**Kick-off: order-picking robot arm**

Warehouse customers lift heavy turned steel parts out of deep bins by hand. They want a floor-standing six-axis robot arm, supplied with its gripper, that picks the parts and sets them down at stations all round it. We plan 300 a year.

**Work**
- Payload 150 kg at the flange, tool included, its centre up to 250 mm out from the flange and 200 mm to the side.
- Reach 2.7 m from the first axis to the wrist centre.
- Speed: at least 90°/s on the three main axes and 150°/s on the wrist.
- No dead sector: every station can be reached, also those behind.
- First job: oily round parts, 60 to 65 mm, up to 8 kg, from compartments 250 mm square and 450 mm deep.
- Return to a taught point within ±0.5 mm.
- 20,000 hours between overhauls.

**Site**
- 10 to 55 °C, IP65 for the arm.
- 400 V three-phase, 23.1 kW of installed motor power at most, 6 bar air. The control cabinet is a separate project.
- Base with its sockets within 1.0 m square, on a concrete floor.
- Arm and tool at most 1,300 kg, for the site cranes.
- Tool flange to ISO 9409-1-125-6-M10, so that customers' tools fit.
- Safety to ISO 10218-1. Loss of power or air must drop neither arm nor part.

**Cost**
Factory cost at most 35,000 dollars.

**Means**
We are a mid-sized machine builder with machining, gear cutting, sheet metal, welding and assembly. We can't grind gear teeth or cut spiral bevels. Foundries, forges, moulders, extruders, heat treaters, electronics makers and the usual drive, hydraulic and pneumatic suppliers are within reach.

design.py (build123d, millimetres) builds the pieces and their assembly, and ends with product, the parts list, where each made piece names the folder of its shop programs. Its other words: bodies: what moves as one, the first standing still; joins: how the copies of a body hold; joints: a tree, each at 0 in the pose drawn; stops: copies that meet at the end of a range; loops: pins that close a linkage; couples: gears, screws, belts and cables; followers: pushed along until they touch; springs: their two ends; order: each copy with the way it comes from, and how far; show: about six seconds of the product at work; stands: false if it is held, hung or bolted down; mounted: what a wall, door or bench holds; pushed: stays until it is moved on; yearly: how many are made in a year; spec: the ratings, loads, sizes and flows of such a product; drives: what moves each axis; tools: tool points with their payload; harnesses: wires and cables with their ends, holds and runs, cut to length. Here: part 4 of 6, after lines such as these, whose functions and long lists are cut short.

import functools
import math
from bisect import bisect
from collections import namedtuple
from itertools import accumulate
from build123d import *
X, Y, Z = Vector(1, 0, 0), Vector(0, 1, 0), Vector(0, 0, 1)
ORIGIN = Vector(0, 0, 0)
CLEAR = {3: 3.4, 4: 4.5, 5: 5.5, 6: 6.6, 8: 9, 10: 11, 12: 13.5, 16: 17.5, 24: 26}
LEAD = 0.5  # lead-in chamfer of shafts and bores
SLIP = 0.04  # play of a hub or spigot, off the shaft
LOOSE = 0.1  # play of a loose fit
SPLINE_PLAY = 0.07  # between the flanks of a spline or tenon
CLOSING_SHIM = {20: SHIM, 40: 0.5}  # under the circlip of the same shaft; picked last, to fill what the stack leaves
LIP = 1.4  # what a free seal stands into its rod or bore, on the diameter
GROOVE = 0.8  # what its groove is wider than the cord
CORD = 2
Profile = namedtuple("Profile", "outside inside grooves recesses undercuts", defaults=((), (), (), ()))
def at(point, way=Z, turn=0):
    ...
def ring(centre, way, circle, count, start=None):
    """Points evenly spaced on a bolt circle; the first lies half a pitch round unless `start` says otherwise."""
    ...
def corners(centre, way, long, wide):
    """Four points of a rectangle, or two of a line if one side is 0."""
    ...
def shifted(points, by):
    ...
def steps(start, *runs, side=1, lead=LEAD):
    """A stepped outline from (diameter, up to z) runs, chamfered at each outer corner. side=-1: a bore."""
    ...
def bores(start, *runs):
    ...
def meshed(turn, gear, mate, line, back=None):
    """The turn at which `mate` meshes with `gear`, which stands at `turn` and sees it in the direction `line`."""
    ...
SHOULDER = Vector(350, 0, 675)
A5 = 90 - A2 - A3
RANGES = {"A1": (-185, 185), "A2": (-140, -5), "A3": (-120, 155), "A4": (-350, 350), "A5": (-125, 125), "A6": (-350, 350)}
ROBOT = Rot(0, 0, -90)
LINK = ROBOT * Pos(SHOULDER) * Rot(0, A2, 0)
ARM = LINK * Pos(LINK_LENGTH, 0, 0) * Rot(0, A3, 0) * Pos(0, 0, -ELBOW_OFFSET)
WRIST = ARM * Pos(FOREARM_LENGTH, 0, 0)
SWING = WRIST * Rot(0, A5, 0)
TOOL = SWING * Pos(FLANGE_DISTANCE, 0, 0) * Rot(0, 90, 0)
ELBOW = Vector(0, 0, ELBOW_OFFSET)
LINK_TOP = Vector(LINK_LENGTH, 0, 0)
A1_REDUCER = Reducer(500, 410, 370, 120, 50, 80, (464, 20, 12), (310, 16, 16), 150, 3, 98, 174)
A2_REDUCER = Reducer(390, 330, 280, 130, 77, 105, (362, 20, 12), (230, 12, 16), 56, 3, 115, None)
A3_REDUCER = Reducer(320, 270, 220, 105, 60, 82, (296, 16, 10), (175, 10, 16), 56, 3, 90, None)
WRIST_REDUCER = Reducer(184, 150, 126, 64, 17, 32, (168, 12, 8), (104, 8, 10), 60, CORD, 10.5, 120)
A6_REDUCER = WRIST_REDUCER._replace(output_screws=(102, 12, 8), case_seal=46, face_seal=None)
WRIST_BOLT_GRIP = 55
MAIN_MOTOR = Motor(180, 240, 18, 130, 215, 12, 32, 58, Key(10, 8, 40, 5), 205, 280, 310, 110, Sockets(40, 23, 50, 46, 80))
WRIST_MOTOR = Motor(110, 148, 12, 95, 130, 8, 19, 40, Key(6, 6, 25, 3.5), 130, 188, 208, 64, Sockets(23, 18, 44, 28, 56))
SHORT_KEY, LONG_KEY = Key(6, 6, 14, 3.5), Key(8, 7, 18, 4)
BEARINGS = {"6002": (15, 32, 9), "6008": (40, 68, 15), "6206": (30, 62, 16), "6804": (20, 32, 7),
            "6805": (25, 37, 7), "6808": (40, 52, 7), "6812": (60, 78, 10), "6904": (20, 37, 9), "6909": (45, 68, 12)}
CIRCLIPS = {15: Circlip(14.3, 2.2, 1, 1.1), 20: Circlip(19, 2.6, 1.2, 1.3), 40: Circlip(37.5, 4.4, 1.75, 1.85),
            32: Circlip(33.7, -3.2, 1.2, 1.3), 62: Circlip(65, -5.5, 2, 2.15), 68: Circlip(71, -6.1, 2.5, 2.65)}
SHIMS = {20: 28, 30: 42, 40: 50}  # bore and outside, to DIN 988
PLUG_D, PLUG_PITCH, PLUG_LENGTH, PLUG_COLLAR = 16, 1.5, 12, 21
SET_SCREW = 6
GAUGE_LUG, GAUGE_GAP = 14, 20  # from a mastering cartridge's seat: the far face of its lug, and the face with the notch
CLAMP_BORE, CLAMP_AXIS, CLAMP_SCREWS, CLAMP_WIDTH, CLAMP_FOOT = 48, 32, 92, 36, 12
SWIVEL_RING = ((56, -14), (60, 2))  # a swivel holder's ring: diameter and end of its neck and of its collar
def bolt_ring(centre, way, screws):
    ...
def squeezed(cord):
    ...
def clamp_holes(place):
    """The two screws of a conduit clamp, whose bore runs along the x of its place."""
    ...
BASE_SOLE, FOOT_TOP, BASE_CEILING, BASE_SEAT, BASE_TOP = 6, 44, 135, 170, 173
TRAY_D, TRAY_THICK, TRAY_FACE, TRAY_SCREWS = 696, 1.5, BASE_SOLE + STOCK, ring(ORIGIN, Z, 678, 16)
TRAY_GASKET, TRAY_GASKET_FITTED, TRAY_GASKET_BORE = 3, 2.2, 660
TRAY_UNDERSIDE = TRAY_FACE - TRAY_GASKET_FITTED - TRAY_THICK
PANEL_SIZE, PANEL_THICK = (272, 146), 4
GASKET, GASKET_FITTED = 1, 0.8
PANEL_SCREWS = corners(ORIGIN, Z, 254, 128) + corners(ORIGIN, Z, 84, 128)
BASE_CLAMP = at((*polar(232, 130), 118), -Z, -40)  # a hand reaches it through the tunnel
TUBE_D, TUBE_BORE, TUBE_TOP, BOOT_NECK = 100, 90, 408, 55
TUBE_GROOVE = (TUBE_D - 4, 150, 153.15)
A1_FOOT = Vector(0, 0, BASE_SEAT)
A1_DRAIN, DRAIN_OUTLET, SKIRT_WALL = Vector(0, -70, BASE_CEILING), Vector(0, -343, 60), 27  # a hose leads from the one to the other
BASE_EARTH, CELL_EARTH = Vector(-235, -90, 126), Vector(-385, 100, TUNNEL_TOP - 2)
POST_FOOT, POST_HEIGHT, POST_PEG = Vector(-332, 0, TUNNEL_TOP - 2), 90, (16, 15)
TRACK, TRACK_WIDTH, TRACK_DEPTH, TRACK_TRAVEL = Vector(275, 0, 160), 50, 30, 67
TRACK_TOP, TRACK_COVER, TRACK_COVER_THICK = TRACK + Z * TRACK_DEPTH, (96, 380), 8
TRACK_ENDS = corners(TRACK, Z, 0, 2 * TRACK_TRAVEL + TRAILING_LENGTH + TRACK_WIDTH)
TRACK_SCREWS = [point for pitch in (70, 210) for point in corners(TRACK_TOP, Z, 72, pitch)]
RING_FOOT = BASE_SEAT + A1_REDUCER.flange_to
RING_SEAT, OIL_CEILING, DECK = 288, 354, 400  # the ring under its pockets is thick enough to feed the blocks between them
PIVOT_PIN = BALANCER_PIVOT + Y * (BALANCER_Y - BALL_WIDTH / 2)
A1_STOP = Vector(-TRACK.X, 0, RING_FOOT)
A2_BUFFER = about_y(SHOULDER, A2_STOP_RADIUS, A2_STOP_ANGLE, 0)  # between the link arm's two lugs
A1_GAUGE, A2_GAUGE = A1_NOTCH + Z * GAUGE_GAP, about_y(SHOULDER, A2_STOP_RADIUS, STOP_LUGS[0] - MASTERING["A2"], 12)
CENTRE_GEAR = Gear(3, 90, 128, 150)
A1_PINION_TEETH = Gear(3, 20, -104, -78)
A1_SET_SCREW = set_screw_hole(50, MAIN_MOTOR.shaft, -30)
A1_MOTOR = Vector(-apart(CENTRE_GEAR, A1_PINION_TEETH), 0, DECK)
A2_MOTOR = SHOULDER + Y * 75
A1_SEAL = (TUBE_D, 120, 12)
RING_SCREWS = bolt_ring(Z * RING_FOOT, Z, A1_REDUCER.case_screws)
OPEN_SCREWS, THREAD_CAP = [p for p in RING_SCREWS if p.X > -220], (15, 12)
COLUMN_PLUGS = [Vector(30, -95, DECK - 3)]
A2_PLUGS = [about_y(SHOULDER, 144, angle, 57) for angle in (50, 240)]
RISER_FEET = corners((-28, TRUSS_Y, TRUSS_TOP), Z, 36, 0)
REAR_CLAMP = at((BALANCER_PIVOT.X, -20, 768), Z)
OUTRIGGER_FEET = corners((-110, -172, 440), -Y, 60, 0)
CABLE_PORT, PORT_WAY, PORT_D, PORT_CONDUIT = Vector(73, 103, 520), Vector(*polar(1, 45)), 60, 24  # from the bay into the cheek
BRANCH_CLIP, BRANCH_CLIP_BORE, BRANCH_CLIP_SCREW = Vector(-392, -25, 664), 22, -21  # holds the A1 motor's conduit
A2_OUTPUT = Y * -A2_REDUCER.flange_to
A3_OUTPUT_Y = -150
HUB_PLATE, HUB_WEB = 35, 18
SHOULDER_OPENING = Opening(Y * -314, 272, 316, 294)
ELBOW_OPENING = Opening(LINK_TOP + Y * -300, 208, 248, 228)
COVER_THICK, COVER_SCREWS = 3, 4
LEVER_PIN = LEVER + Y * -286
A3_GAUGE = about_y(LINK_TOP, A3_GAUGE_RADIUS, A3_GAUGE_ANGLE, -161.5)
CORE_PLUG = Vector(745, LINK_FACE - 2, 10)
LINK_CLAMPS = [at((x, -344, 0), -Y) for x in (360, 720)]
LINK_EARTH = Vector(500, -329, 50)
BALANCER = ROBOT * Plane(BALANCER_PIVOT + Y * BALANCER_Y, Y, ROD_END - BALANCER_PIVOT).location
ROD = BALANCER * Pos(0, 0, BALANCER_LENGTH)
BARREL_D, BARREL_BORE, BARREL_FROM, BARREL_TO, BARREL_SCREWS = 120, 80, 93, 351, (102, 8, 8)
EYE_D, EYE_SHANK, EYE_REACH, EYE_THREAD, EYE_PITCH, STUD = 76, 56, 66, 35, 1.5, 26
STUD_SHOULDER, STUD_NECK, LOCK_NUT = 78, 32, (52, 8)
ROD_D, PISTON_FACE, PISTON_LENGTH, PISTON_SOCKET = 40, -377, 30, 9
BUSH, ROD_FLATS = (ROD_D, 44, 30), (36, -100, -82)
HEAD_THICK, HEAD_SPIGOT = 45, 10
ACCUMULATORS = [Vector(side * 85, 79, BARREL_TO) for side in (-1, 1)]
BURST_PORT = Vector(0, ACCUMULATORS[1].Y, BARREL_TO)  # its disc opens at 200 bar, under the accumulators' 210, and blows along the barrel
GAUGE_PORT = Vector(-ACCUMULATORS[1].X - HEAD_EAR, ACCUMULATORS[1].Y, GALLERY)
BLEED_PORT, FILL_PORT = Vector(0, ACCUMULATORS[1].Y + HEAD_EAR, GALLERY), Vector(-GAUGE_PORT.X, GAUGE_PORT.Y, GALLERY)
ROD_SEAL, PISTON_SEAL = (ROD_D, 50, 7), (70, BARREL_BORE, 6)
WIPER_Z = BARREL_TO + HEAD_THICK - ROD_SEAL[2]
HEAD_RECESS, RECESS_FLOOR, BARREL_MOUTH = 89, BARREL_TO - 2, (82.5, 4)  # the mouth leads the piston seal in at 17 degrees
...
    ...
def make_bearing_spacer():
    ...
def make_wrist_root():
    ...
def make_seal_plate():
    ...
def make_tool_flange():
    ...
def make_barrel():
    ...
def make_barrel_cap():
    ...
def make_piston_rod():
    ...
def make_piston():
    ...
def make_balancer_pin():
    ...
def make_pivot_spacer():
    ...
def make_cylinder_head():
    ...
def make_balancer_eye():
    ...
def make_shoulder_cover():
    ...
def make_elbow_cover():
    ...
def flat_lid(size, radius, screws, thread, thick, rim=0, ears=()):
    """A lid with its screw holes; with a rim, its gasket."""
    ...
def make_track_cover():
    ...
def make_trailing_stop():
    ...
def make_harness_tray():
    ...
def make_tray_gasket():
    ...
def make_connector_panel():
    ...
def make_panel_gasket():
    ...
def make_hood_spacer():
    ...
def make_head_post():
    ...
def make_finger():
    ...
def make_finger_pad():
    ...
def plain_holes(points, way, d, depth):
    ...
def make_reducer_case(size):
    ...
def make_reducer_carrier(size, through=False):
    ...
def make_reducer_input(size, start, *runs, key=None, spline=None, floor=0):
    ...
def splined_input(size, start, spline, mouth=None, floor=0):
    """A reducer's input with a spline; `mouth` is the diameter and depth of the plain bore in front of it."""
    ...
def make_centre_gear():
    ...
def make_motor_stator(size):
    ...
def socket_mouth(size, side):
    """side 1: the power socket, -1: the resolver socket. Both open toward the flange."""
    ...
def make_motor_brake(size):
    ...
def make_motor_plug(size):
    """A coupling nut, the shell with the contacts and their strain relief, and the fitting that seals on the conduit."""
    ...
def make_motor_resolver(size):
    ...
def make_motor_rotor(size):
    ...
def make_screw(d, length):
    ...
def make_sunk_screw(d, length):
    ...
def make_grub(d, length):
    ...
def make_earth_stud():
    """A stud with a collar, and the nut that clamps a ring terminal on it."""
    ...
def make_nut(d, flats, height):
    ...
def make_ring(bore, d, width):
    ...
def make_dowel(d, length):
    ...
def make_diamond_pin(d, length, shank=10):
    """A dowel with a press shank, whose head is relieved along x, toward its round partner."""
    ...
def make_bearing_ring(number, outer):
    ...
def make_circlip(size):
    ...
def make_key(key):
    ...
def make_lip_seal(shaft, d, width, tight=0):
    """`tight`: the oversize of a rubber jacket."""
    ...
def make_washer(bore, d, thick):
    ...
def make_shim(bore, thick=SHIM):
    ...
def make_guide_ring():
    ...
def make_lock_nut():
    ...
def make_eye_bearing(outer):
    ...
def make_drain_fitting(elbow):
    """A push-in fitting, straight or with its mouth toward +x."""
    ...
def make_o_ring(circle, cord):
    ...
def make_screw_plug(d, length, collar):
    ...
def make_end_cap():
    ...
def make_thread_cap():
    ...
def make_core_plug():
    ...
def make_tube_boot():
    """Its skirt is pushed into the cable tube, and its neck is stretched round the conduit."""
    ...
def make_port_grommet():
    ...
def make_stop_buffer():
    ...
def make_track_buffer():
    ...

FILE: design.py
def make_wrist_buffer():
    return turned(Profile([(6, -8), (6, 0), (A5_PAD[0], 0), (*A5_PAD, 2)]))


def make_gauge_cartridge():
    """Its spring holds the feeler clear, until the gauge that is screwed on in place of the cap pushes it into the notch."""
    return turned(Profile([(1, 2 - GAUGE_GAP), (4, 4 - GAUGE_GAP), (4, -10), *steps(-10, (8, 0), (14, 8), (20, 30))]))


def make_accumulator():
    return turned(Profile([(PLUG_D, -12), (PLUG_D, 0), (34, 0), (34, 14), (110, 14, 36), (110, 160, 40), (24, 160), (24, 178, 2)]))


def make_pressure_gauge():
    return turned(Profile(steps(-12, (PLUG_D, 0), (22, 14), (63, 44), lead=1), [(0, 42), (57, 42), (57, 44)]))


def make_filling_valve():
    return turned(Profile(steps(-12, (PLUG_D, 0), (22, 8), (14, 12), (19, 36))))


def make_bursting_plug():
    with BuildPart() as plug:
        add(spun(steps(-PLUG_LENGTH, (PLUG_D, 1), (18, 24))))
        add(make_nut(PLUG_D - 1, 22, 12))
        plain_holes([Z * -PLUG_LENGTH], -Z, 8, PLUG_LENGTH + 5)
        plain_holes([Z * 24], Z, 8, 18)
    return plug.part


def make_breather():
    return turned(Profile([(10, -8), (10, 0), (14, 0), (14, 4), (11, 4), (9, 12, 1)]))


def make_conduit_clamp(swivel=False):
    """A swivel holder grips only the cables and hoses, in its insert; the conduit ends in a ring that turns in it."""
    with BuildPart() as clamp:
        with BuildSketch(Plane.YZ):
            Rectangle(CLAMP_SCREWS + 20, CLAMP_FOOT, align=(Align.CENTER, Align.MIN))
            Rectangle(CLAMP_BORE + 8, CLAMP_AXIS, align=(Align.CENTER, Align.MIN))
            with Locations((0, CLAMP_AXIS)):
                Circle(CLAMP_BORE / 2 + (10 if swivel else 7))
                Circle(CLAMP_BORE / 2, mode=Mode.SUBTRACT)
            Rectangle(CLAMP_SCREWS, CLAMP_FOOT, align=(Align.CENTER, Align.MAX), mode=Mode.SUBTRACT)
        extrude(amount=CLAMP_WIDTH / 2, both=True)
        plain_holes(clamp_holes(Location()), -Z, CLEAR[8], CLAMP_FOOT)
        if swivel:
            (neck, lip), (collar, floor) = SWIVEL_RING
            room = [(neck, -CLAMP_WIDTH), (neck, lip - LOOSE), (collar, lip - LOOSE), (collar, floor + LOOSE)]
            add(spun([(d + 2 * LOOSE, z) for d, z in room], place=at(Z * CLAMP_AXIS, X)), mode=Mode.SUBTRACT)
    return clamp.part


def make_swivel_ring():
    """Its ribs lie in the conduit's last corrugations."""
    start = -CLAMP_WIDTH / 2
    return turned(Profile(steps(start, *SWIVEL_RING), bores(start, (CLAMP_BORE, SWIVEL_RING[1][1])), recesses=[(CLAMP_BORE + 5, z, z + 6) for z in (-15.5, -6.5)]))


def make_retractor_guide():
    """A bell-mouthed block in front, a fork behind, and between them the collar's rods with the sleeves that end its travel."""
    half, rear = CLAMP_WIDTH / 2, COLLAR.X - COLLAR_LENGTH / 2
    with BuildPart() as guide:
        with BuildSketch(Plane.YZ):
            Rectangle(CLAMP_SCREWS + 20, CLAMP_FOOT, align=(Align.CENTER, Align.MIN))
            add(outline([(-36, 0), (36, 0), (36, GUIDE_AXIS + 36, 35), (-36, GUIDE_AXIS + 36, 35)]))
        extrude(amount=half, both=True)
        with BuildSketch(Plane.YZ.offset(rear)):
            Rectangle(10 - GUIDE_FOOT.Y, CLAMP_FOOT, align=(Align.MAX, Align.MIN))
            Rectangle(GUIDE_FORK + 16, 2 * GUIDE_AXIS - 1, align=(Align.CENTER, Align.MIN))
            with Locations((0, GUIDE_AXIS - GUIDE_BORE / 2)):
                RectangleRounded(GUIDE_FORK, 4 * GUIDE_AXIS, GUIDE_FORK / 2 - 1, align=(Align.CENTER, Align.MIN), mode=Mode.SUBTRACT)
        extrude(amount=-COLLAR_LENGTH)
        add([drum(d, point, -X, length) for point in GUIDE_RODS for d, length in ((GUIDE_ROD, -rear), (11, half + SPRING_FITTED - HOSE_RESERVE))])
        add(spun([(GUIDE_BORE, rear - COLLAR_LENGTH), (GUIDE_BORE, 4, 30), (GUIDE_BORE + 6, half)], place=at(Z * GUIDE_AXIS, X)), mode=Mode.SUBTRACT)
        plain_holes([*clamp_holes(Location()), GUIDE_FOOT], -Z, CLEAR[8], CLAMP_FOOT)
    return guide.part


def make_collar_half(cap):
    """Three ribs in its bore lie in the hose's corrugations."""
    axis = at(COLLAR + Z * GUIDE_AXIS, X)
    with BuildPart() as half:
        with BuildSketch(Plane(axis)):
            if cap:
                Circle((SPRING_D + SPRING_WIRE) / 2)
                Rectangle(71, 2 * COLLAR_EAR)
                Rectangle(80, 80, align=(Align.CENTER, Align.MAX), mode=Mode.SUBTRACT)
            else:
                Rectangle(71, GUIDE_AXIS - 1, align=(Align.CENTER, Align.MAX))
            Circle(CLAMP_BORE / 2, mode=Mode.SUBTRACT)
        extrude(amount=COLLAR_LENGTH / 2, both=True)
        add([spun([(CLAMP_BORE + 5, z - 3), (CLAMP_BORE + 5, z + 3)], place=axis) for z in (-5, 5)], mode=Mode.SUBTRACT)
        if cap:
            plain_holes(COLLAR_SCREWS, -Z, CLEAR[4], COLLAR_EAR)
            plain_holes(shifted(COLLAR_SCREWS, Z * COLLAR_EAR), -Z, 8, GUIDE_AXIS)
        else:
            plain_holes(COLLAR_SCREWS, Z, 4, 12)
            plain_holes(GUIDE_RODS, X, GUIDE_ROD + 2 * LOOSE, COLLAR_LENGTH - COLLAR.X)
    return half.part


def make_retractor_spring():
    height = SPRING_FITTED - SPRING_WIRE
    with BuildPart() as spring:
        with BuildLine():
            coil = Helix(height / SPRING_TURNS, height, SPRING_D / 2, Z * (SPRING_WIRE / 2))
        with BuildSketch(Plane(coil @ 0, z_dir=coil % 0)):
            Circle(SPRING_WIRE / 2)
        sweep(is_frenet=True)
    return spring.part


def make_hose_clip(bore=CLIP_BORE, screw=CLIP_SCREW):
    with BuildPart() as clip:
        with BuildSketch(Plane.XZ):
            Rectangle(6 - screw, 3, align=(Align.MAX, Align.MIN))
            with Locations((0, bore / 2 + 2)):
                Circle(bore / 2 + 1.8)
                Circle(bore / 2, mode=Mode.SUBTRACT)
        extrude(amount=6, both=True)
        plain_holes([X * screw], -Z, CLEAR[4], 3)
    return clip.part


def make_gland():
    with BuildPart() as gland:
        add(spun([(GLAND_THREAD, -8), (GLAND_THREAD, 0), (15, 0), (15, 20, 3)], [(GLAND_BORE, -8), (GLAND_BORE, 20)]))
        add(make_nut(GLAND_THREAD, 16, 3.5))
    return gland.part


def make_bulkhead(outside):
    with BuildPart() as bulkhead:
        add(spun(steps(-BULKHEAD_INSIDE, (BULKHEAD_D, 1), (outside, 18)), [(0, 8), (outside - 4, 8), (outside - 4, 18)]))
        add(make_nut(10, 19, 4))
    return bulkhead.part


def make_panel_vent():
    with BuildPart() as vent:
        add(spun([(BULKHEAD_D, -10), (BULKHEAD_D, 1), (18, 1), (18, 9, 2)]))
        add(make_nut(10, 19, 4))
    return vent.part

def make_motor_socket():
    long, wide = MOTOR_SOCKET_CUTOUT
    with BuildPart() as socket:
        add(flat_lid((long + 28, wide + 8), 5, corners(ORIGIN, Z, *MOTOR_SOCKET_SCREWS), 4, 4))
        add(pad(long - 2, wide - 2, 5, at(Z * 28), 28 + BULKHEAD_INSIDE, 0))
        add(pad(long - 8, wide - 8, 3, at(Z * 28), 16, 0), mode=Mode.SUBTRACT)
    return socket.part


def footed_block(size, feet):
    with BuildPart() as block:
        add(pad(*size[:2], 4, at(Z * size[2]), size[2], 0))
        add(pad(18, feet + 14, 4, at(Z * 6), 6, 0))
        plain_holes(corners(ORIGIN, Z, 0, feet), -Z, CLEAR[5], 6)
    return block.part


def make_junction_block():
    return footed_block(JUNCTION_SIZE, (JUNCTION_FEET[1] - JUNCTION_FEET[0]).length)


def make_valve_terminal():
    with BuildPart() as terminal:
        add(footed_block(VALVES_SIZE, (VALVE_FEET[1] - VALVE_FEET[0]).length))
        with Locations((0, 0, VALVES_SIZE[2])):  # gaps between the valve slices
            with GridLocations(16, 0, 3, 1):
                Box(1.5, VALVES_SIZE[1], 30, mode=Mode.SUBTRACT)
    return terminal.part


def make_pressure_block():
    with BuildPart() as block:
        add(pad(*PRESSURE_BLOCK_SIZE[:2], 3, at(Z * PRESSURE_BLOCK_SIZE[2]), PRESSURE_BLOCK_SIZE[2], 0))
        add(spun(steps(PRESSURE_BLOCK_SIZE[2] - 1, (18, PRESSURE_BLOCK_SIZE[2] + 14), lead=1)))
        plain_holes(corners(ORIGIN, Z, PRESSURE_BLOCK_SCREWS, 0), -Z, CLEAR[4], PRESSURE_BLOCK_SIZE[2])
    return block.part


def make_code_reader():
    wide, deep, high = READER_SIZE
    with BuildPart() as reader:
        add(pad(wide, high, 5, at((0, PLATE / 2 - high / 2, deep)), deep, 0))
        plain_holes(corners(ORIGIN, Z, 16, 0), -Z, CLEAR[4], deep)
        add(drum(28, (0, -32, deep), -Z, 6), mode=Mode.SUBTRACT)
    return reader.part


def make_reader_lens():
    return turned(Profile(steps(0, (28, 9)), [(0, 6), (16, 6), (20, 9)]))


def make_part_sensor():
    deep, wide, high = SENSOR_SIZE
    with BuildPart() as sensor:
        add(pad(wide, high, 4, at(Z * deep), deep, 0))
        plain_holes(corners(ORIGIN, Z, 0, 50), -Z, CLEAR[4], deep)
    return sensor.part


def make_overload_unit():
    start = LOWER_PLATE_Z + PLATE
    with BuildPart() as unit:
        add(spun(steps(start, (OVERLOAD_D, LANCE_PLATE_Z - 30), (OVERLOAD_D - 14, LANCE_PLATE_Z - 24), (OVERLOAD_D, LANCE_PLATE_Z), lead=1.5)))
        plain_holes(ring(Z * start, Z, OVERLOAD_CIRCLE, 4), -Z, 8, 20)
        plain_holes(ring(Z * LANCE_PLATE_Z, Z, OVERLOAD_CIRCLE, 4, 0), Z, 8, 20)
    return unit.part


def jaw_guide(play, side=1):
    """The T section in which a jaw slides; the two lie side by side."""
    face = GRIPPER_Z + GRIPPER_SIZE[2]
    half = [(7.5 + play, face - 22 - play), (7.5 + play, face - 10 + play), (4 + play, face - 10 + play), (4 + play, face + 1)]
    return outline([(side * 9.5 + y, z) for y, z in (*half, *[(-y, z) for y, z in half[::-1]])])


def make_gripper_body():
    face = GRIPPER_Z + GRIPPER_SIZE[2]
    with BuildPart() as body:
        add(pad(*GRIPPER_SIZE[:2], 4, at(Z * face), GRIPPER_SIZE[2], 0))
        with BuildSketch(Plane.YZ):
            add([jaw_guide(0.05, side) for side in (-1, 1)])
        extrude(amount=JAW_FACE + LOOSE, both=True, mode=Mode.SUBTRACT)
        plain_holes(corners(Z * face, Z, *GRIPPER_SCREWS), Z, CLEAR[5], GRIPPER_SIZE[2])
        plain_holes(corners(Z * face, Z, *GRIPPER_SCREWS), Z, 9.5, GRIPPER_SIZE[2] - GRIPPER_GRIP)
    return body.part


def make_gripper_jaw():
    face = GRIPPER_Z + GRIPPER_SIZE[2]
    with BuildPart() as jaw:
        with BuildSketch(Plane.YZ.offset(JAW_FACE)):
            add(jaw_guide(0))
        extrude(amount=-JAW_SLIDE)
        with Locations((0, 0, face + 1)):  # the slide passes under the other jaw
            Box(4 * JAW_FACE, GRIPPER_SIZE[1], 2, mode=Mode.SUBTRACT)
        with BuildSketch(Plane.YZ.offset(JAW_FACE)):
            add(jaw_guide(0))
            with Locations((0, face + 1)):
                Rectangle(FINGER_SIZE[1], JAW_END - face - 1, align=(Align.CENTER, Align.MIN))
        extrude(amount=JAW_STROKE + 1 - JAW_FACE)
        with Locations((JAW_FACE, 0, TENON_Z)):
            Box(2 * TENON[1] - 0.6, FINGER_SIZE[1], TENON[0] - SPLINE_PLAY)
        plain_holes(shifted(FINGER_SCREWS, -X * FINGER_SIZE[0]), X, 6, 16)
    return jaw.part


# ---------------------------------------------------------------- places

WRIST_AXES = ("A4", "A5", "A6")
MAIN_MOTOR_PLACES = [ROBOT * at(A1_MOTOR), ROBOT * at(A2_MOTOR, Y), ARM * at(A3_MOTOR, Y)]
MOTOR_CASES = {axis: place * Rot(0, 0, sockets) for axis, place, sockets in zip(
    RANGES, MAIN_MOTOR_PLACES + [REAR * Pos(MOTOR_SPOT[axis]) for axis in WRIST_AXES], (180, 180, -90, -90, -90, 0))}
ROTORS = dict(zip(RANGES, MAIN_MOTOR_PLACES))
ROTORS["A1"] *= Rot(0, 0, meshed(0, CENTRE_GEAR, A1_PINION_TEETH, 180))
ROTORS |= {a: REAR * at(MOTOR_SPOT[a], Z, meshed(0, REAR_WHEEL_TEETH[a], REAR_PINION_TEETH[a], MOTOR_ANGLE[a])) for a in WRIST_AXES}
MOTORS = {axis: WRIST_MOTOR if axis in WRIST_AXES else MAIN_MOTOR for axis in RANGES}
POWER_PLUGS = {axis: MOTOR_CASES[axis] * at(socket_mouth(size, 1), -Z) for axis, size in MOTORS.items()}

# Each reducer's case, and its carrier.
CASES = {"A1": ROBOT * at(A1_FOOT), "A2": ROBOT * at(SHOULDER + A2_OUTPUT, Y), "A3": ARM * at(ELBOW + Y * A3_OUTPUT_Y, Y),
         "A4": ARM * at(X * A4_OUTPUT, -X), "A5": WRIST * at(A5_OUTPUT, Y), "A6": SWING * at(X * A6_OUTPUT, -X)}
CARRIERS = CASES | {"A2": LINK * at(A2_OUTPUT, Y), "A3": LINK * at(LINK_TOP + Y * A3_OUTPUT_Y, Y), "A5": SWING * at(A5_OUTPUT, Y),
                    "A6": TOOL * at(Z * FLANGE_BACK, -Z)}

# The wrist's trains, each gear turned so that it meshes with the one before.
INPUT = WRIST * at(APEX, -X)
CROSS_TURN = {"A5": meshed(0, OUTER_BEVEL, OUTER_BEVEL, 0, 180), "A6": meshed(0, INNER_BEVEL, INNER_BEVEL, 0, 180)}
IDLER_TURN = {a: meshed(angle, CHEEK_PINION_TEETH[a], IDLER_TEETH, 0) for a, angle in CROSS_TURN.items()}
WHEEL_TURN = {a: meshed(angle, IDLER_TEETH, CHEEK_WHEEL_TEETH[a], 0) for a, angle in IDLER_TURN.items()}
OUTPUT_TURN = meshed(WHEEL_TURN["A6"], PITCH_BEVEL, PITCH_BEVEL, A5, 0)
CROSS = {a: WRIST * at(APEX, Y, angle) for a, angle in CROSS_TURN.items()}
IDLERS = [WRIST * at(IDLER_AXIS + Y * CHEEK_LEVEL[a], Y, angle) for a, angle in IDLER_TURN.items()]
WHEELS = {a: WRIST * at(ORIGIN, Y, angle) for a, angle in WHEEL_TURN.items()}
OUTPUT = SWING * at(ORIGIN, X, OUTPUT_TURN)
CLIP_SEATS = {d: [place * Pos(0, 0, z + CLOSING_SHIM[d]) for place, z in stacks] for d, stacks in (
    (20, [(CROSS["A6"], HUB_END), (WHEELS["A6"], HUB_END)]), (40, [(INPUT, INPUT_CLIP_Z), (CROSS["A5"], CHEEK_PINION_TEETH["A5"].end)]))}
IDLER_POST = WRIST * at(IDLER_AXIS, Y)
ELBOW_DRIVE = ARM * at(ELBOW, Y)
PINS = [ROBOT * at(PIVOT_PIN, Y), LINK * at(LEVER_PIN, Y)]
EYES = [BALANCER, ROD * Rot(0, 180, 0)]
STOPS = [ROBOT * at(A1_STOP, -Z), ROBOT * at(A2_BUFFER, -Y), ARM * at(A3_BUFFER, -Y)]
DRAIN_ELBOW, DRAIN_FITTING = ROBOT * at(A1_DRAIN, -Z, 90), ROBOT * at(DRAIN_OUTLET + Y * SKIRT_WALL, Y)
ROOT, GUIDE = ARM * at(ORIGIN, X), ARM * HOSE_GUIDE
SPRING_SEAT = GUIDE * at((-CLAMP_WIDTH / 2, 0, GUIDE_AXIS), -X)
SQUASHED = Pos(0, 0, (GASKET_FITTED - GASKET) / 2)
JAWS = [TOOL, TOOL * Rot(0, 0, 180)]

# Ball bearings: place, the shaft in the inner ring, and the housing round the outer one.
BEARING_PLACES = {
    "6812": [(REAR * Pos(0, 0, -10), "A4 rear wheel-1", "Forearm-1")],
    "6909": [(ARM * at(X * STEADY, X), "A4 drive shaft-1", "Forearm-1")],
    "6808": [(REAR * Pos(0, 0, 13), "A5 rear wheel-1", "A4 rear wheel-1")],
    "6805": [(REAR * Pos(0, 0, 33), "A6 rear wheel-1", "A5 rear wheel-1"), (REAR * Pos(0, 0, 64), "A6 rear wheel-1", "Gear case-1")],
    "6008": [*[(INPUT * Pos(0, 0, BIG_BEARING_Z + k * BEARINGS["6008"][2]), "Input sleeve-1", "Wrist body-1") for k in (0, 1)],
             *[(CROSS["A5"] * Pos(0, 0, z), "Cross sleeve-1", "Wrist body-1") for z in (BIG_BEARING_Z, UPPER_BEARING_Z)]],
    "6904": [(INPUT * Pos(0, 0, HEAD_BEARING_Z), "Input bevel-1", "Input sleeve-1")],
    "6804": [(INPUT * Pos(0, 0, TAIL_BEARING_Z), "Input bevel-1", "Input sleeve-1"),
             *[(CROSS["A6"] * Pos(0, 0, z), "Cross shaft-1", "Cross sleeve-1") for z in (SMALL_BEARING_Z, TOP_BEARING_Z)],
             (WHEELS["A6"] * Pos(0, 0, PITCH_BEARING_Z), "Pitch shaft-1", "Swing housing-1"),
             (WHEELS["A6"] * Pos(0, 0, TOP_BEARING_Z), "Pitch shaft-1", "A5 cheek wheel-1")],
    "6002": [(place, "Idler pin-1", f"Idler-{k + 1}") for k, place in enumerate(IDLERS)],
    "6206": [(OUTPUT * Pos(0, 0, OUTPUT_BEARING_Z), "Output bevel-1", "Swing housing-1")],
}
# Conduit clamps, in the order in which the harness meets them.
CLAMPS = [("base", ROBOT * BASE_CLAMP), ("column", ROBOT * RISER_CLAMP), ("column", ROBOT * REAR_CLAMP), ("column", ROBOT * SHOULDER_CLAMP),
          *[("link arm", LINK * place) for place in LINK_CLAMPS],
          *[("forearm", ARM * place) for place in (ELBOW_CLAMP, *FOREARM_CLAMPS, DRESS_CLAMP)], ("tool", TOOL * TOOL_CLAMP)]
# Swivel holders at the riser and the tool keep the turning of A1, A4 and A6 out of the conduits.
SWIVEL_CLAMPS = (2, len(CLAMPS))
FIXED_CLAMPS = [k for k in range(1, len(CLAMPS) + 1) if k not in SWIVEL_CLAMPS]
SWIVELS, PLAIN_CLAMPS = ([CLAMPS[k - 1] for k in group] for group in (SWIVEL_CLAMPS, FIXED_CLAMPS))
SWIVEL_AXES = [place * at(Z * CLAMP_AXIS, X) for _, place in SWIVELS]
PLATE_CLAMPS = [k for k, (body, _) in enumerate(CLAMPS, 1) if body == "forearm"]
OTHER_CLAMPS = [k for k, (body, _) in enumerate(CLAMPS, 1) if body != "forearm"]


def on(body, frame, points, way, lift=0):
    """Places of screws or plugs whose heads lie `lift` above the points."""
    return [(body, frame * at(Vector(point) + way * lift, way)) for point in points]


def round_case(body, axis, size, way):
    return on(body, CASES[axis], bolt_ring(Z * (size.flange_to if way.Z > 0 else size.flange_from), Z, size.case_screws), way)


def clamp_feet(*clamps):
    return [s for body, place in clamps for s in on(body, place, clamp_holes(Location()), Z, CLAMP_FOOT)]


def motor_feet(body, axis, size):
    return on(body, MOTOR_CASES[axis], ring(ORIGIN, Z, size.circle, 4), Z, size.flange)


# Socket cap screws, grade 12.9 at the reducers, the wrist root and the fingers: thread, length, and each one's body and place.
SCREWS = {
    "A1 carrier screw": (16, 60, on("base", ROBOT, bolt_ring(Z * BASE_CEILING, Z, A1_REDUCER.output_screws), -Z)),
    "Ring screw": (12, 75, on("column", ROBOT, RING_SCREWS, -Z, A1_REDUCER.flange_to - A1_REDUCER.flange_from)),
    "A2 case screw": (12, 50, round_case("column", "A2", A2_REDUCER, -Z)),
    "A2 carrier screw": (16, 60, on("link arm", CARRIERS["A2"], bolt_ring(ORIGIN, Z, A2_REDUCER.output_screws), -Z, HUB_PLATE)),
    "A3 case screw": (10, 45, round_case("forearm", "A3", A3_REDUCER, -Z)),
    "A3 carrier screw": (16, 60, on("link arm", CARRIERS["A3"], bolt_ring(ORIGIN, Z, A3_REDUCER.output_screws), -Z, HUB_PLATE)),
    "A4 case screw": (8, 30, round_case("forearm", "A4", WRIST_REDUCER, Z)),
    "A4 carrier screw": (10, 70, on("wrist", CARRIERS["A4"], bolt_ring(ORIGIN, Z, WRIST_REDUCER.output_screws), Z, WRIST_BOLT_GRIP)),
    "A5 case screw": (8, 25, round_case("wrist", "A5", WRIST_REDUCER, Z)),
    "A5 carrier screw": (10, 70, on("swing", CARRIERS["A5"], bolt_ring(ORIGIN, Z, WRIST_REDUCER.output_screws), Z, WRIST_BOLT_GRIP)),
    "A6 case screw": (8, 30, round_case("swing", "A6", WRIST_REDUCER, -Z)),
    "Flange screw": (8, 25, on("tool", TOOL, bolt_ring(ORIGIN, Z, A6_REDUCER.output_screws), Z, -9)),
    "Root screw": (8, 45, on("forearm", ARM, bolt_ring(X * ROOT_SEAT, X, ROOT_SCREWS), X, ROOT_WASHER[2])),
    "Main motor screw": (12, 40, [s for body, axis in (("column", "A1"), ("column", "A2"), ("forearm", "A3")) for s in motor_feet(body, axis, MAIN_MOTOR)]),
    "Wrist motor screw": (8, 25, [s for axis in WRIST_AXES for s in motor_feet("forearm", axis, WRIST_MOTOR)]),
    "Gear case screw": (8, 60, on("forearm", ARM, CASE_SCREWS, -X, CASE_DEPTH - 35)),
    "Wrist cover screw": (5, 25, on("wrist", WRIST, WRIST_COVER_SCREWS, Y, COVER_SEAT - CHEEK_FACE)),
    "Link cover screw": (6, 12, [s for o in (SHOULDER_OPENING, ELBOW_OPENING)
                                 for s in on("link arm", LINK, ring(o.centre, -Y, o.circle, COVER_SCREWS), -Y, COVER_THICK)]),
    "Pin screw": (12, 130, [s for body, pin in zip(("column", "link arm"), PINS) for s in on(body, pin, [Z * PIN_SCREW_SEAT], -Z)]),
    "Cap screw": (8, 30, on("barrel", BALANCER, bolt_ring(Z * STUD_SHOULDER, Z, BARREL_SCREWS), -Z)),
    "Head screw": (8, 60, on("barrel", BALANCER, bolt_ring(Z * BARREL_TO, Z, BARREL_SCREWS), Z, HEAD_THICK)),
    "Clamp screw": (8, 25, clamp_feet(*[CLAMPS[k - 1] for k in OTHER_CLAMPS])),
    "Plate screw": (8, 20, clamp_feet(*[CLAMPS[k - 1] for k in PLATE_CLAMPS], ("forearm", GUIDE)) + on("forearm", GUIDE, [GUIDE_FOOT], Z, CLAMP_FOOT)),
    "Collar screw": (4, 16, on("collar", GUIDE, COLLAR_SCREWS, Z, COLLAR_EAR)),
    "Bracket screw": (8, 20, on("column", ROBOT, RISER_FEET, Z, RISER.thick) + on("column", ROBOT, OUTRIGGER_FEET, -Y, OUTRIGGER.thick)
                      + on("forearm", ARM, STRUT_FOOT, Z, CARRIER_STRUT.thick) + on("tool", TOOL, TAB_FEET, X, TAB_THICK)),
    "Strut screw": (8, 14, on("forearm", ARM, STRUT_HEAD, -Z, CARRIER_STRUT.thick)),
    "Hood screw": (6, 75, on("forearm", ARM, HOOD_POSTS, Z, HOOD_CEILING + HOOD_THICK - CARRIER_TOP)),
    "Panel screw": (6, 16, on("base", PANEL_PLACE, PANEL_SCREWS, Z, PANEL_THICK)),
    "Socket screw": (4, 12, on("base", PANEL_PLACE, corners(MOTOR_SOCKET, Z, *MOTOR_SOCKET_SCREWS), Z, 4)),
    "Tray screw": (4, 12, on("base", ROBOT, TRAY_SCREWS, -Z, -TRAY_UNDERSIDE)),
    "Box screw": (6, 20, on("column", BOX, BOX_FEET, Z)),
    "Board screw": (3, 8, on("column", BOX, BOARD_POINTS, Z, BOARD_THICK)),
    "Lid screw": (5, 16, on("column", BOX, LID_SCREWS, Z, BOX_HEIGHT + GASKET_FITTED + LID_THICK)),
    "Block screw": (5, 14, on("forearm", ARM, JUNCTION_FEET, Z, 6) + on("tool", TOOL, VALVE_FEET, -Z, 6)),
    "Inlet screw": (4, 55, on("tool", TOOL, corners(PRESSURE_BLOCK, Z, PRESSURE_BLOCK_SCREWS, 0), -Z, PRESSURE_BLOCK_SIZE[2])),
    "Tool screw": (10, 45, on("tool", TOOL, ISO_SCREWS, Z, 2 * PLATE)),
    "Post screw": (8, 25, on("tool", TOOL, corners(Z * PLATE, Z, *HEAD_POSTS), -Z, -9) + on("tool", TOOL, corners(Z * LOWER_PLATE_Z, Z, *HEAD_POSTS), Z, PLATE)),
    "Overload screw": (8, 25, on("tool", TOOL, ring(Z * LOWER_PLATE_Z, Z, OVERLOAD_CIRCLE, 4), -Z, -9)
                       + on("tool", TOOL, ring(Z * LANCE_PLATE_Z, Z, OVERLOAD_CIRCLE, 4, 0), Z, PLATE)),
    "Lance screw": (8, 25, on("tool", TOOL, corners(Z * LANCE_PLATE_Z, Z, *LANCE_PORTS), -Z, -9) + on("tool", TOOL, corners(Z * GRIPPER_Z, Z, *LANCE_PORTS), Z, -9)),
    "Gripper screw": (5, 25, on("tool", TOOL, corners(Z * GRIPPER_Z, Z, *GRIPPER_SCREWS), Z, GRIPPER_GRIP)),
    "Sensor screw": (4, 25, on("tool", TOOL, corners(SENSOR, -X, 0, 50), -X, SENSOR_SIZE[0])),
    "Reader screw": (4, 35, on("tool", TOOL, corners(READER, Y, 16, 0), Y, READER_SIZE[1])),
    "Clip screw": (4, 10, on("tool", TOOL, shifted(HOSE_CLIPS, X * CLIP_SCREW), Y, 3) + on("column", ROBOT, [BRANCH_CLIP + Y * BRANCH_CLIP_SCREW], -X, 3)),
    "Finger screw": (6, 25, [s for body, jaw in zip(("rear jaw", "front jaw"), JAWS) for s in on(body, jaw, FINGER_SCREWS, X)]),
}
PLUGS = (on("column", ROBOT, COLUMN_PLUGS, Z) + on("column", ROBOT, A2_PLUGS, Y) + on("forearm", ARM, [ARM_PLUG], Y)
         + on("barrel", BALANCER, [BLEED_PORT], Y))
SMALL_PLUGS = on("wrist", WRIST, WRIST_PLUGS, Y) + on("forearm", ARM, CASE_PLUGS, -X) + on("swing", SWING, SWING_PLUGS, -Y)
TAPER_PLUGS = [s for body, frame, ports in (("forearm", ARM, A3_PORTS), ("forearm", ROOT, A4_PORTS), ("wrist", WRIST, [(NOSE_PLUG, -Y)]),
                                            ("forearm", ARM, [(point, -X) for point in REAR_TOOLING.points]))
               for point, way in ports for s in on(body, frame, [point], way, -1)]
ROOT_WASHERS = on("forearm", ARM, bolt_ring(X * ROOT_SEAT, X, ROOT_SCREWS), X)
SUNK_SCREWS = on("forearm", ARM, CARRIER_SCREWS, Z) + on("base", ROBOT, TRACK_SCREWS, Z, TRACK_COVER_THICK)
THREAD_CAPS = on("column", ROBOT, OPEN_SCREWS, Z, RING_SEAT - RING_FOOT)
SET_SCREWS = [(f"{axis} rotor", hub * at((0, size.shaft / 2 + SET_SCREW, hole.points[0].Z), Y)) for axis, hub, size, hole in (
    ("A1", ROTORS["A1"], MAIN_MOTOR, A1_SET_SCREW), *[(a, ROTORS[a], WRIST_MOTOR, REAR_SET_SCREW) for a in WRIST_AXES],
    ("A3", ELBOW_DRIVE, MAIN_MOTOR, ELBOW_SET_SCREW))]
EARTH_STUDS = [("base", ROBOT * at(BASE_EARTH, -Z)), ("base", ROBOT * at(CELL_EARTH)), ("link arm", LINK * at(LINK_EARTH, -Y))]
CARTRIDGES = [("column", ROBOT * at(A1_GAUGE)), ("column", ROBOT * at(A2_GAUGE, Y)), ("link arm", LINK * at(A3_GAUGE, -Y)),
              ("forearm", ROOT * at(A4_GAUGE, -X)), ("wrist", WRIST * at(A5_GAUGE, A5_GAUGE_WAY)), ("swing", SWING * at(A6_GAUGE, -Y))]


def case_seal(size, *owners):
    return size.body - squeezed(size.cord), size.cord, [(body, CASES[axis] * Pos(0, 0, size.case_seal)) for body, axis in owners]


def face_seal(size, *owners):
    return size.face_seal, size.cord, [(body, CARRIERS[axis] * Pos(0, 0, squeezed(size.cord) / 2)) for body, axis in owners]


def spigot_seal(d, *faces):
    return d + CORD + GROOVE, CORD, [(body, face * Pos(0, 0, -squeezed(CORD) / 2)) for body, face in faces]


# O-rings: the circle and thickness of the cord, and each one's body and place.
O_RINGS = {
    "A1 case seal": case_seal(A1_REDUCER, ("column", "A1")),
    "A2 case seal": case_seal(A2_REDUCER, ("column", "A2")),
    "A3 case seal": case_seal(A3_REDUCER, ("forearm", "A3")),
    "Wrist case seal": case_seal(WRIST_REDUCER, ("forearm", "A4"), ("wrist", "A5")),
    "A6 case seal": case_seal(A6_REDUCER, ("swing", "A6")),
    "A1 face seal": face_seal(A1_REDUCER, ("base", "A1")),
    "Wrist face seal": face_seal(WRIST_REDUCER, ("wrist", "A4"), ("swing", "A5")),
    "Main flange seal": spigot_seal(MAIN_MOTOR.spigot, *zip(("column", "column", "forearm"), MAIN_MOTOR_PLACES)),
    "Wrist flange seal": spigot_seal(WRIST_MOTOR.spigot, *[("forearm", MOTOR_CASES[axis]) for axis in WRIST_AXES]),
    "Root seal": spigot_seal(ROOT_SPIGOT, ("forearm", ARM * at(X * ARM_FRONT, X))),
    "Plate seal": (ROOT_SPIGOT - squeezed(CORD), CORD, [("forearm", ROOT * Pos(0, 0, sum(PLATE_GROOVE[1:]) / 2))]),
    "Tube foot seal": (TUBE_D - 2, 2.5, [("base", ROBOT * Pos(0, 0, sum(TUBE_GROOVE[1:]) / 2))]),
    "Head seal": (HEAD_RECESS - 2.5, 2.5, [("barrel", BALANCER * Pos(0, 0, BARREL_TO - 1))]),
    "Piston bore seal": (ROD_D - squeezed(CORD), CORD, [("rod", ROD * Pos(0, 0, sum(ROD_GROOVE[1:]) / 2))]),
}


def o_rings(name):
    circle, cord, places = O_RINGS[name]
    return [place * make_o_ring(circle, cord) for _, place in places]


def screws(name):
    d, length, places = SCREWS[name]
    return [place * make_screw(d, length) for _, place in places]

def bearing_rings(number, outer):
    return [place * make_bearing_ring(number, outer) for place, _, _ in BEARING_PLACES[number]]


if __name__ == "__main__":
    main_motor = [make(MAIN_MOTOR) for make in (make_motor_stator, make_motor_brake, make_motor_resolver, make_motor_rotor, make_motor_plug)]
    wrist_motor = [make(WRIST_MOTOR) for make in (make_motor_stator, make_motor_brake, make_motor_resolver, make_motor_rotor, make_motor_plug)]
    short_key, idler, stop_pin, track_buffer = make_key(SHORT_KEY), make_idler(), make_stop_pin(), make_track_buffer()
    shim, closing_shim = {bore: make_shim(bore) for bore in SHIMS}, make_shim(40, CLOSING_SHIM[40])
    circlip = {size: make_circlip(size) for size in CIRCLIPS}
    eye, pin, accumulator, lock_nut = make_balancer_eye(), make_balancer_pin(), make_accumulator(), make_lock_nut()
    eye_ball, eye_race, thread_cap, root_washer = make_eye_bearing(outer=False), make_eye_bearing(outer=True), make_thread_cap(), make_washer(*ROOT_WASHER)
    clamp, clip, gland, buffer, wrist_buffer = make_conduit_clamp(), make_hose_clip(), make_gland(), make_stop_buffer(), make_wrist_buffer()
    swivel_holder, swivel_ring = make_conduit_clamp(swivel=True), make_swivel_ring()
    plug, small_plug, cartridge = make_screw_plug(PLUG_D, PLUG_LENGTH, PLUG_COLLAR), make_screw_plug(10, 8, 14), make_gauge_cartridge()
    sunk_screw, earth_stud, shaft_seal, diamond_pin = make_sunk_screw(8, 20), make_earth_stud(), make_lip_seal(*SHAFT_SEAL), make_diamond_pin(8, 20)
    needle_bearing = {axis: make_ring(bore + SLIP, d, width) for axis, (bore, d, width) in NEEDLE_BEARINGS.items()}
    mouth_seal = {axis: make_lip_seal(*size, tight=LOOSE) for axis, size in MOUTH_SEALS.items()}
    spacer, post, jaw, finger, finger_pad = make_hood_spacer(), make_head_post(), make_gripper_jaw(), make_finger(), make_finger_pad()
    signal_socket, panel_nut, clamp_nut, socket_nut = make_bulkhead(12), make_nut(BULKHEAD_D, 19, 3), make_nut(8, 13, 6.8), make_nut(4, 7, 3.2)

    assembly = Compound(children=[
        ROBOT * make_base(),  # Base-1
        ROBOT * make_cable_tube(),  # Cable tube-1
        DRAIN_ELBOW * make_drain_fitting(elbow=True),  # Drain elbow-1
        DRAIN_FITTING * make_drain_fitting(elbow=False),  # Drain fitting-1
        ROBOT * at(DRAIN_OUTLET, -Y) * make_grub(PLUG_D, 10),  # Drain plug-1
        ROBOT * Pos(TRACK) * make_trailing_stop(),  # Trailing stop-1
        *[ROBOT * Pos(point) * track_buffer for point in TRACK_ENDS],  # Track buffer
        ROBOT * Pos(TRACK_TOP) * make_track_cover(),  # Track cover-1
        ROBOT * Pos(POST_FOOT) * make_notch_post(),  # Notch post-1
        ROBOT * Pos(0, 0, TRAY_UNDERSIDE) * make_harness_tray(),  # Harness tray-1
        ROBOT * Pos(0, 0, TRAY_FACE - (TRAY_GASKET + TRAY_GASKET_FITTED) / 2) * make_tray_gasket(),  # Tray gasket-1
        ROBOT * Pos(0, 0, TUBE_TOP) * make_tube_boot(),  # Tube boot-1
        PANEL_PLACE * Pos(0, 0, -GASKET_FITTED) * SQUASHED * make_panel_gasket(),  # Panel gasket-1
        PANEL_PLACE * make_connector_panel(),  # Connector panel-1
        PANEL_PLACE * Pos(MOTOR_SOCKET) * make_motor_socket(),  # Motor socket-1
        *[PANEL_PLACE * Pos(point) * signal_socket for point in (DATA_SOCKET, SIGNAL_SOCKET)],  # Signal socket
        PANEL_PLACE * Pos(AIR_INLET) * make_bulkhead(15),  # Air bulkhead-1
        PANEL_PLACE * Pos(PANEL_VENT) * make_panel_vent(),  # Panel vent-1
        *[PANEL_PLACE * at((p.X, p.Y, 0), -Z) * panel_nut for p in BULKHEADS],  # Panel nut
        *[PANEL_PLACE * at(point, -Z) * socket_nut for point in corners(ORIGIN, Z, *MOTOR_SOCKET_SCREWS)],  # Socket nut
        CASES["A1"] * make_reducer_case(A1_REDUCER),  # A1 reducer case-1
        CARRIERS["A1"] * make_reducer_carrier(A1_REDUCER),  # A1 reducer carrier-1
        CASES["A1"] * make_centre_gear(),  # A1 reducer input-1
        ROBOT * make_column(),  # Column-1
        *[place * thread_cap for _, place in THREAD_CAPS],  # Thread cap
        ROBOT * at(CABLE_PORT, PORT_WAY) * make_port_grommet(),  # Port grommet-1
        ROBOT * at(BRANCH_CLIP, -X) * make_hose_clip(BRANCH_CLIP_BORE, BRANCH_CLIP_SCREW),  # Branch clip-1
        ROBOT * at(Z * DECK, -Z) * make_lip_seal(*A1_SEAL),  # Tube seal-1
        ROTORS["A1"] * make_a1_pinion(),  # A1 pinion-1
        *[MOTOR_CASES[axis] * main_motor[0] for axis in ("A1", "A2", "A3")],  # Main motor stator
        *[MOTOR_CASES[axis] * main_motor[1] for axis in ("A1", "A2", "A3")],  # Main motor brake
        *[MOTOR_CASES[axis] * main_motor[2] for axis in ("A1", "A2", "A3")],  # Main motor resolver
        *[ROTORS[axis] * main_motor[3] for axis in ("A1", "A2", "A3")],  # Main motor rotor
        *[POWER_PLUGS[axis] * main_motor[4] for axis in ("A1", "A2", "A3")],  # Main motor plug
        CASES["A2"] * make_reducer_case(A2_REDUCER),  # A2 reducer case-1
        CARRIERS["A2"] * make_reducer_carrier(A2_REDUCER),  # A2 reducer carrier-1
        CASES["A2"] * make_reducer_input(A2_REDUCER, 60, (MOTOR_SOCKET_BORE, 175), key=MAIN_MOTOR.key),  # A2 reducer input-1
        LINK * make_link_arm(),  # Link arm-1
        LINK * at(SHOULDER_OPENING.centre, -Y) * make_shoulder_cover(),  # Shoulder cover-1
        LINK * at(ELBOW_OPENING.centre, -Y) * make_elbow_cover(),  # Elbow cover-1
        LINK * at(CORE_PLUG, Y) * make_core_plug(),  # Core plug-1
        *[place * stop_pin for place in STOPS],  # Stop pin
        *[place * buffer for place in STOPS[1:]],  # Stop buffer
        BALANCER * make_barrel(),  # Barrel-1
        BALANCER * make_barrel_cap(),  # Barrel cap-1
        BALANCER * make_cylinder_head(),  # Cylinder head-1
        BALANCER * at(SEAL_GROOVE.centre, -Z) * make_lip_seal(*ROD_SEAL),  # Rod seal-1
        *[BALANCER * at(point, -Z) * accumulator for point in ACCUMULATORS],  # Accumulator
        BALANCER * at(GAUGE_PORT, -X) * make_pressure_gauge(),  # Pressure gauge-1
        BALANCER * at(FILL_PORT, X) * make_filling_valve(),  # Filling valve-1
        BALANCER * at(BURST_PORT, -Z) * make_bursting_plug(),  # Bursting plug-1
        BALANCER * at(VENT, -Y) * make_breather(),  # Breather-1
        BALANCER * at(Z * WIPER_Z, -Z) * make_ring(*BUSH),  # Rod bush-1
        BALANCER * at(Z * WIPER_Z) * make_lip_seal(*ROD_SEAL),  # Rod wiper-1
        ROD * make_piston_rod(),  # Piston rod-1
        ROD * make_piston(),  # Piston-1
        ROD * Pos(0, 0, PISTON_GROOVE) * make_ring(PISTON_SEAL[0], BARREL_BORE + LIP, PISTON_SEAL[2]),  # Piston seal-1
        ROD * Pos(0, 0, GUIDE_GROOVE) * make_guide_ring(),  # Guide ring-1
        *[place * eye for place in EYES],  # Balancer eye
        *[place * at(ORIGIN, X) * eye_ball for place in EYES],  # Eye bearing inner
        *[place * at(ORIGIN, X) * eye_race for place in EYES],  # Eye bearing outer
        PINS[0] * make_pivot_spacer(),  # Pivot spacer-1
        *[place * Pos(0, 0, EYE_REACH) * lock_nut for place in EYES],  # Lock nut
        *[place * pin for place in PINS],  # Balancer pin
        CASES["A3"] * make_reducer_case(A3_REDUCER),  # A3 reducer case-1
        CARRIERS["A3"] * make_reducer_carrier(A3_REDUCER),  # A3 reducer carrier-1
        CASES["A3"] * splined_input(A3_REDUCER, 50, INPUT_SPLINE, (A3_SEAL[0] + 0.5, 5), ELBOW_GROOVES[0] - ELBOW_END_PLAY - A3_OUTPUT_Y),  # A3 reducer input-1
        ARM * make_forearm(),  # Forearm-1
        ELBOW_DRIVE * make_elbow_shaft(),  # Elbow shaft-1
        ELBOW_DRIVE * at(Z * (A3_FLOOR + A3_SEAL[2]), -Z) * make_lip_seal(*A3_SEAL),  # Elbow seal-1
        ARM * make_gear_case(),  # Gear case-1
        ARM * at(CASE_DOWELS[0] + X * 10, -X) * make_dowel(8, 20),  # Case dowel-1
        ARM * Plane(CASE_DOWELS[1] + X * 10, CASE_DOWELS[0] - CASE_DOWELS[1], -X).location * diamond_pin,  # Case diamond pin-1
        ARM * at(ROOT_PIN - X * 10, X) * diamond_pin,  # Case diamond pin-2
        *[MOTOR_CASES[axis] * wrist_motor[0] for axis in WRIST_AXES],  # Wrist motor stator
        *[MOTOR_CASES[axis] * wrist_motor[1] for axis in WRIST_AXES],  # Wrist motor brake
        *[MOTOR_CASES[axis] * wrist_motor[2] for axis in WRIST_AXES],  # Wrist motor resolver
        *[ROTORS[axis] * wrist_motor[3] for axis in WRIST_AXES],  # Wrist motor rotor
        *[POWER_PLUGS[axis] * wrist_motor[4] for axis in WRIST_AXES],  # Wrist motor plug
        ROTORS["A4"] * make_motor_pinion("A4"),  # A4 motor pinion-1
        ROTORS["A5"] * make_motor_pinion("A5"),  # A5 motor pinion-1
        ROTORS["A6"] * make_motor_pinion("A6"),  # A6 motor pinion-1
        REAR * make_rear_wheel("A4"),  # A4 rear wheel-1
        REAR * make_rear_wheel("A5"),  # A5 rear wheel-1
        REAR * make_rear_wheel("A6"),  # A6 rear wheel-1
        REAR * make_drive_shaft("A4"),  # A4 drive shaft-1
        REAR * make_drive_shaft("A5"),  # A5 drive shaft-1
        REAR * make_drive_shaft("A6"),  # A6 drive shaft-1
        *[REAR * place * needle_bearing["A4"] for place in in_both_ends("A4", NEEDLE_DEPTH["A4"])],  # A4 needle bearing
        *[REAR * place * needle_bearing["A5"] for place in in_both_ends("A5", NEEDLE_DEPTH["A5"])],  # A5 needle bearing
        *[REAR * place * mouth_seal["A4"] for place in in_both_ends("A4", MOUTH_DEPTH)],  # A4 mouth seal
        *[REAR * place * mouth_seal["A5"] for place in in_both_ends("A5", MOUTH_DEPTH)],  # A5 mouth seal
        *[ARM * at(X * floor, way) * shaft_seal for floor, way in ((REAR_SEAL, -X), (FRONT_SEAL, X))],  # Shaft seal
        ROOT * make_seal_plate(),  # Seal plate-1
        CROSS["A5"] * Pos(round(CHEEK_BORE["A5"]) / 2, 0, SLEEVE_KEY_Z) * make_key(LONG_KEY),  # Long key-1
        *[place * Pos(round(CHEEK_BORE["A6"]) / 2, 0, SHAFT_KEY_Z) * short_key for place in (CROSS["A6"], WHEELS["A6"])],  # Short key
        ROOT * make_wrist_root(),  # Wrist root-1
        CASES["A4"] * make_reducer_case(WRIST_REDUCER),  # Wrist reducer case-1
        CARRIERS["A4"] * make_reducer_carrier(WRIST_REDUCER, through=True),  # Wrist reducer carrier-1
        CASES["A4"] * splined_input(WRIST_REDUCER, 2, SHAFTS["A4"].spline),  # Wrist reducer input-1
        CASES["A5"] * make_reducer_case(WRIST_REDUCER),  # A5 reducer case-1
        CARRIERS["A5"] * make_reducer_carrier(WRIST_REDUCER, through=True),  # A5 reducer carrier-1
        CASES["A5"] * Rot(0, 0, WHEEL_TURN["A5"]) * splined_input(WRIST_REDUCER, 2, WHEEL_SPLINE, (WHEEL_PILOT, 20)),  # A5 reducer input-1
        WRIST * make_wrist_body(),  # Wrist body-1
        WRIST * at(Y * CHEEK_FACE, Y) * SQUASHED * make_wrist_gasket(),  # Wrist gasket-1
        WRIST * make_wrist_cover(),  # Wrist cover-1
        *[WRIST * at(point, way) * wrist_buffer for point, way in A5_BUFFERS],  # Wrist buffer
        INPUT * make_input_sleeve(),  # Input sleeve-1
        INPUT * make_input_bevel(),  # Input bevel-1
        INPUT * make_bevel_spacer(),  # Bevel spacer-1
        CROSS["A5"] * make_cross_sleeve(),  # Cross sleeve-1
        CROSS["A5"] * make_bearing_spacer(),  # Bearing spacer-1
        CROSS["A6"] * make_cross_shaft(),  # Cross shaft-1
        WHEELS["A6"] * make_pitch_shaft(),  # Pitch shaft-1
        INPUT * Pos(0, 0, HEAD_BEARING_Z) * shim[20],  # Shim 20-1
        CROSS["A6"] * Pos(0, 0, SMALL_BEARING_Z) * shim[20],  # Shim 20-2
        WHEELS["A6"] * Pos(0, 0, PITCH_BEARING_Z) * shim[20],  # Shim 20-3
        CLIP_SEATS[20][0] * shim[20],  # Shim 20-4
        CLIP_SEATS[20][1] * shim[20],  # Shim 20-5
        *[place * closing_shim for place in CLIP_SEATS[40]],  # Closing shim
        OUTPUT * Pos(0, 0, OUTPUT_BEARING_Z) * shim[30],  # Shim 30-1
        *[place * Pos(0, 0, BIG_BEARING_Z) * shim[40] for place in (INPUT, CROSS["A5"])],  # Shim 40
        WRIST * at(X * NECK_FACE, X) * make_lip_seal(*SLEEVE_SEAL),  # Sleeve seal-1
        INPUT * at(Z * BEVEL_SEAL_Z, -Z) * make_lip_seal(*BEVEL_SEAL, tight=LOOSE),  # Bevel seal-1
        SWING * at(A5_OUTPUT - Y * LEAD, -Y) * make_lip_seal(*PITCH_SEAL),  # Pitch seal-1
        CROSS["A5"] * make_cheek_pinion("A5"),  # A5 cheek pinion-1
        CROSS["A6"] * make_cheek_pinion("A6"),  # A6 cheek pinion-1
        IDLER_POST * make_idler_pin(),  # Idler pin-1
        IDLER_POST * make_idler_spacer(),  # Idler spacer-1
        *[place * idler for place in IDLERS],  # Idler
        WHEELS["A5"] * make_a5_cheek_wheel(),  # A5 cheek wheel-1
        WHEELS["A6"] * make_a6_cheek_wheel(),  # A6 cheek wheel-1
        IDLER_POST * Pos(0, 0, IDLER_CLIP_Z) * circlip[15],  # Circlip 15-1
        *[place * circlip[20] for place in CLIP_SEATS[20]],  # Circlip 20
        *[place * circlip[40] for place in CLIP_SEATS[40]],  # Circlip 40
        *[WRIST * at(groove.centre, groove.way) * circlip[68] for groove in WRIST_BODY_GROOVES],  # Circlip 68
        ARM * at(STEADY_GROOVE.centre, X) * circlip[68],  # Circlip 68-3
        *[place * at(ORIGIN, -Z) * circlip[32] for place in IDLERS],  # Circlip 32
        SWING * at(OUTPUT_GROOVE.centre, X) * circlip[62],  # Circlip 62-1
        EYES[0] * at(EYE_GROOVE.centre, -X) * circlip[62],  # Circlip 62-2
        EYES[1] * at(EYE_GROOVE.centre, -X) * circlip[62],  # Circlip 62-3
        SWING * make_swing_housing(),  # Swing housing-1
        SWING * at(Y * SWING_BACK, Y) * make_end_cap(),  # End cap-1
        OUTPUT * make_output_bevel(),  # Output bevel-1
        CASES["A6"] * make_reducer_case(A6_REDUCER),  # A6 reducer case-1
        CARRIERS["A6"] * make_reducer_carrier(A6_REDUCER),  # A6 reducer carrier-1
        CASES["A6"] * Rot(0, 0, -OUTPUT_TURN) * splined_input(A6_REDUCER, 6, INPUT_SPLINE),  # A6 reducer input-1
        TOOL * make_tool_flange(),  # Tool flange-1
        *bearing_rings("6812", outer=False),  # Bearing 6812 inner
        *bearing_rings("6812", outer=True),  # Bearing 6812 outer
        *bearing_rings("6909", outer=False),  # Bearing 6909 inner
        *bearing_rings("6909", outer=True),  # Bearing 6909 outer
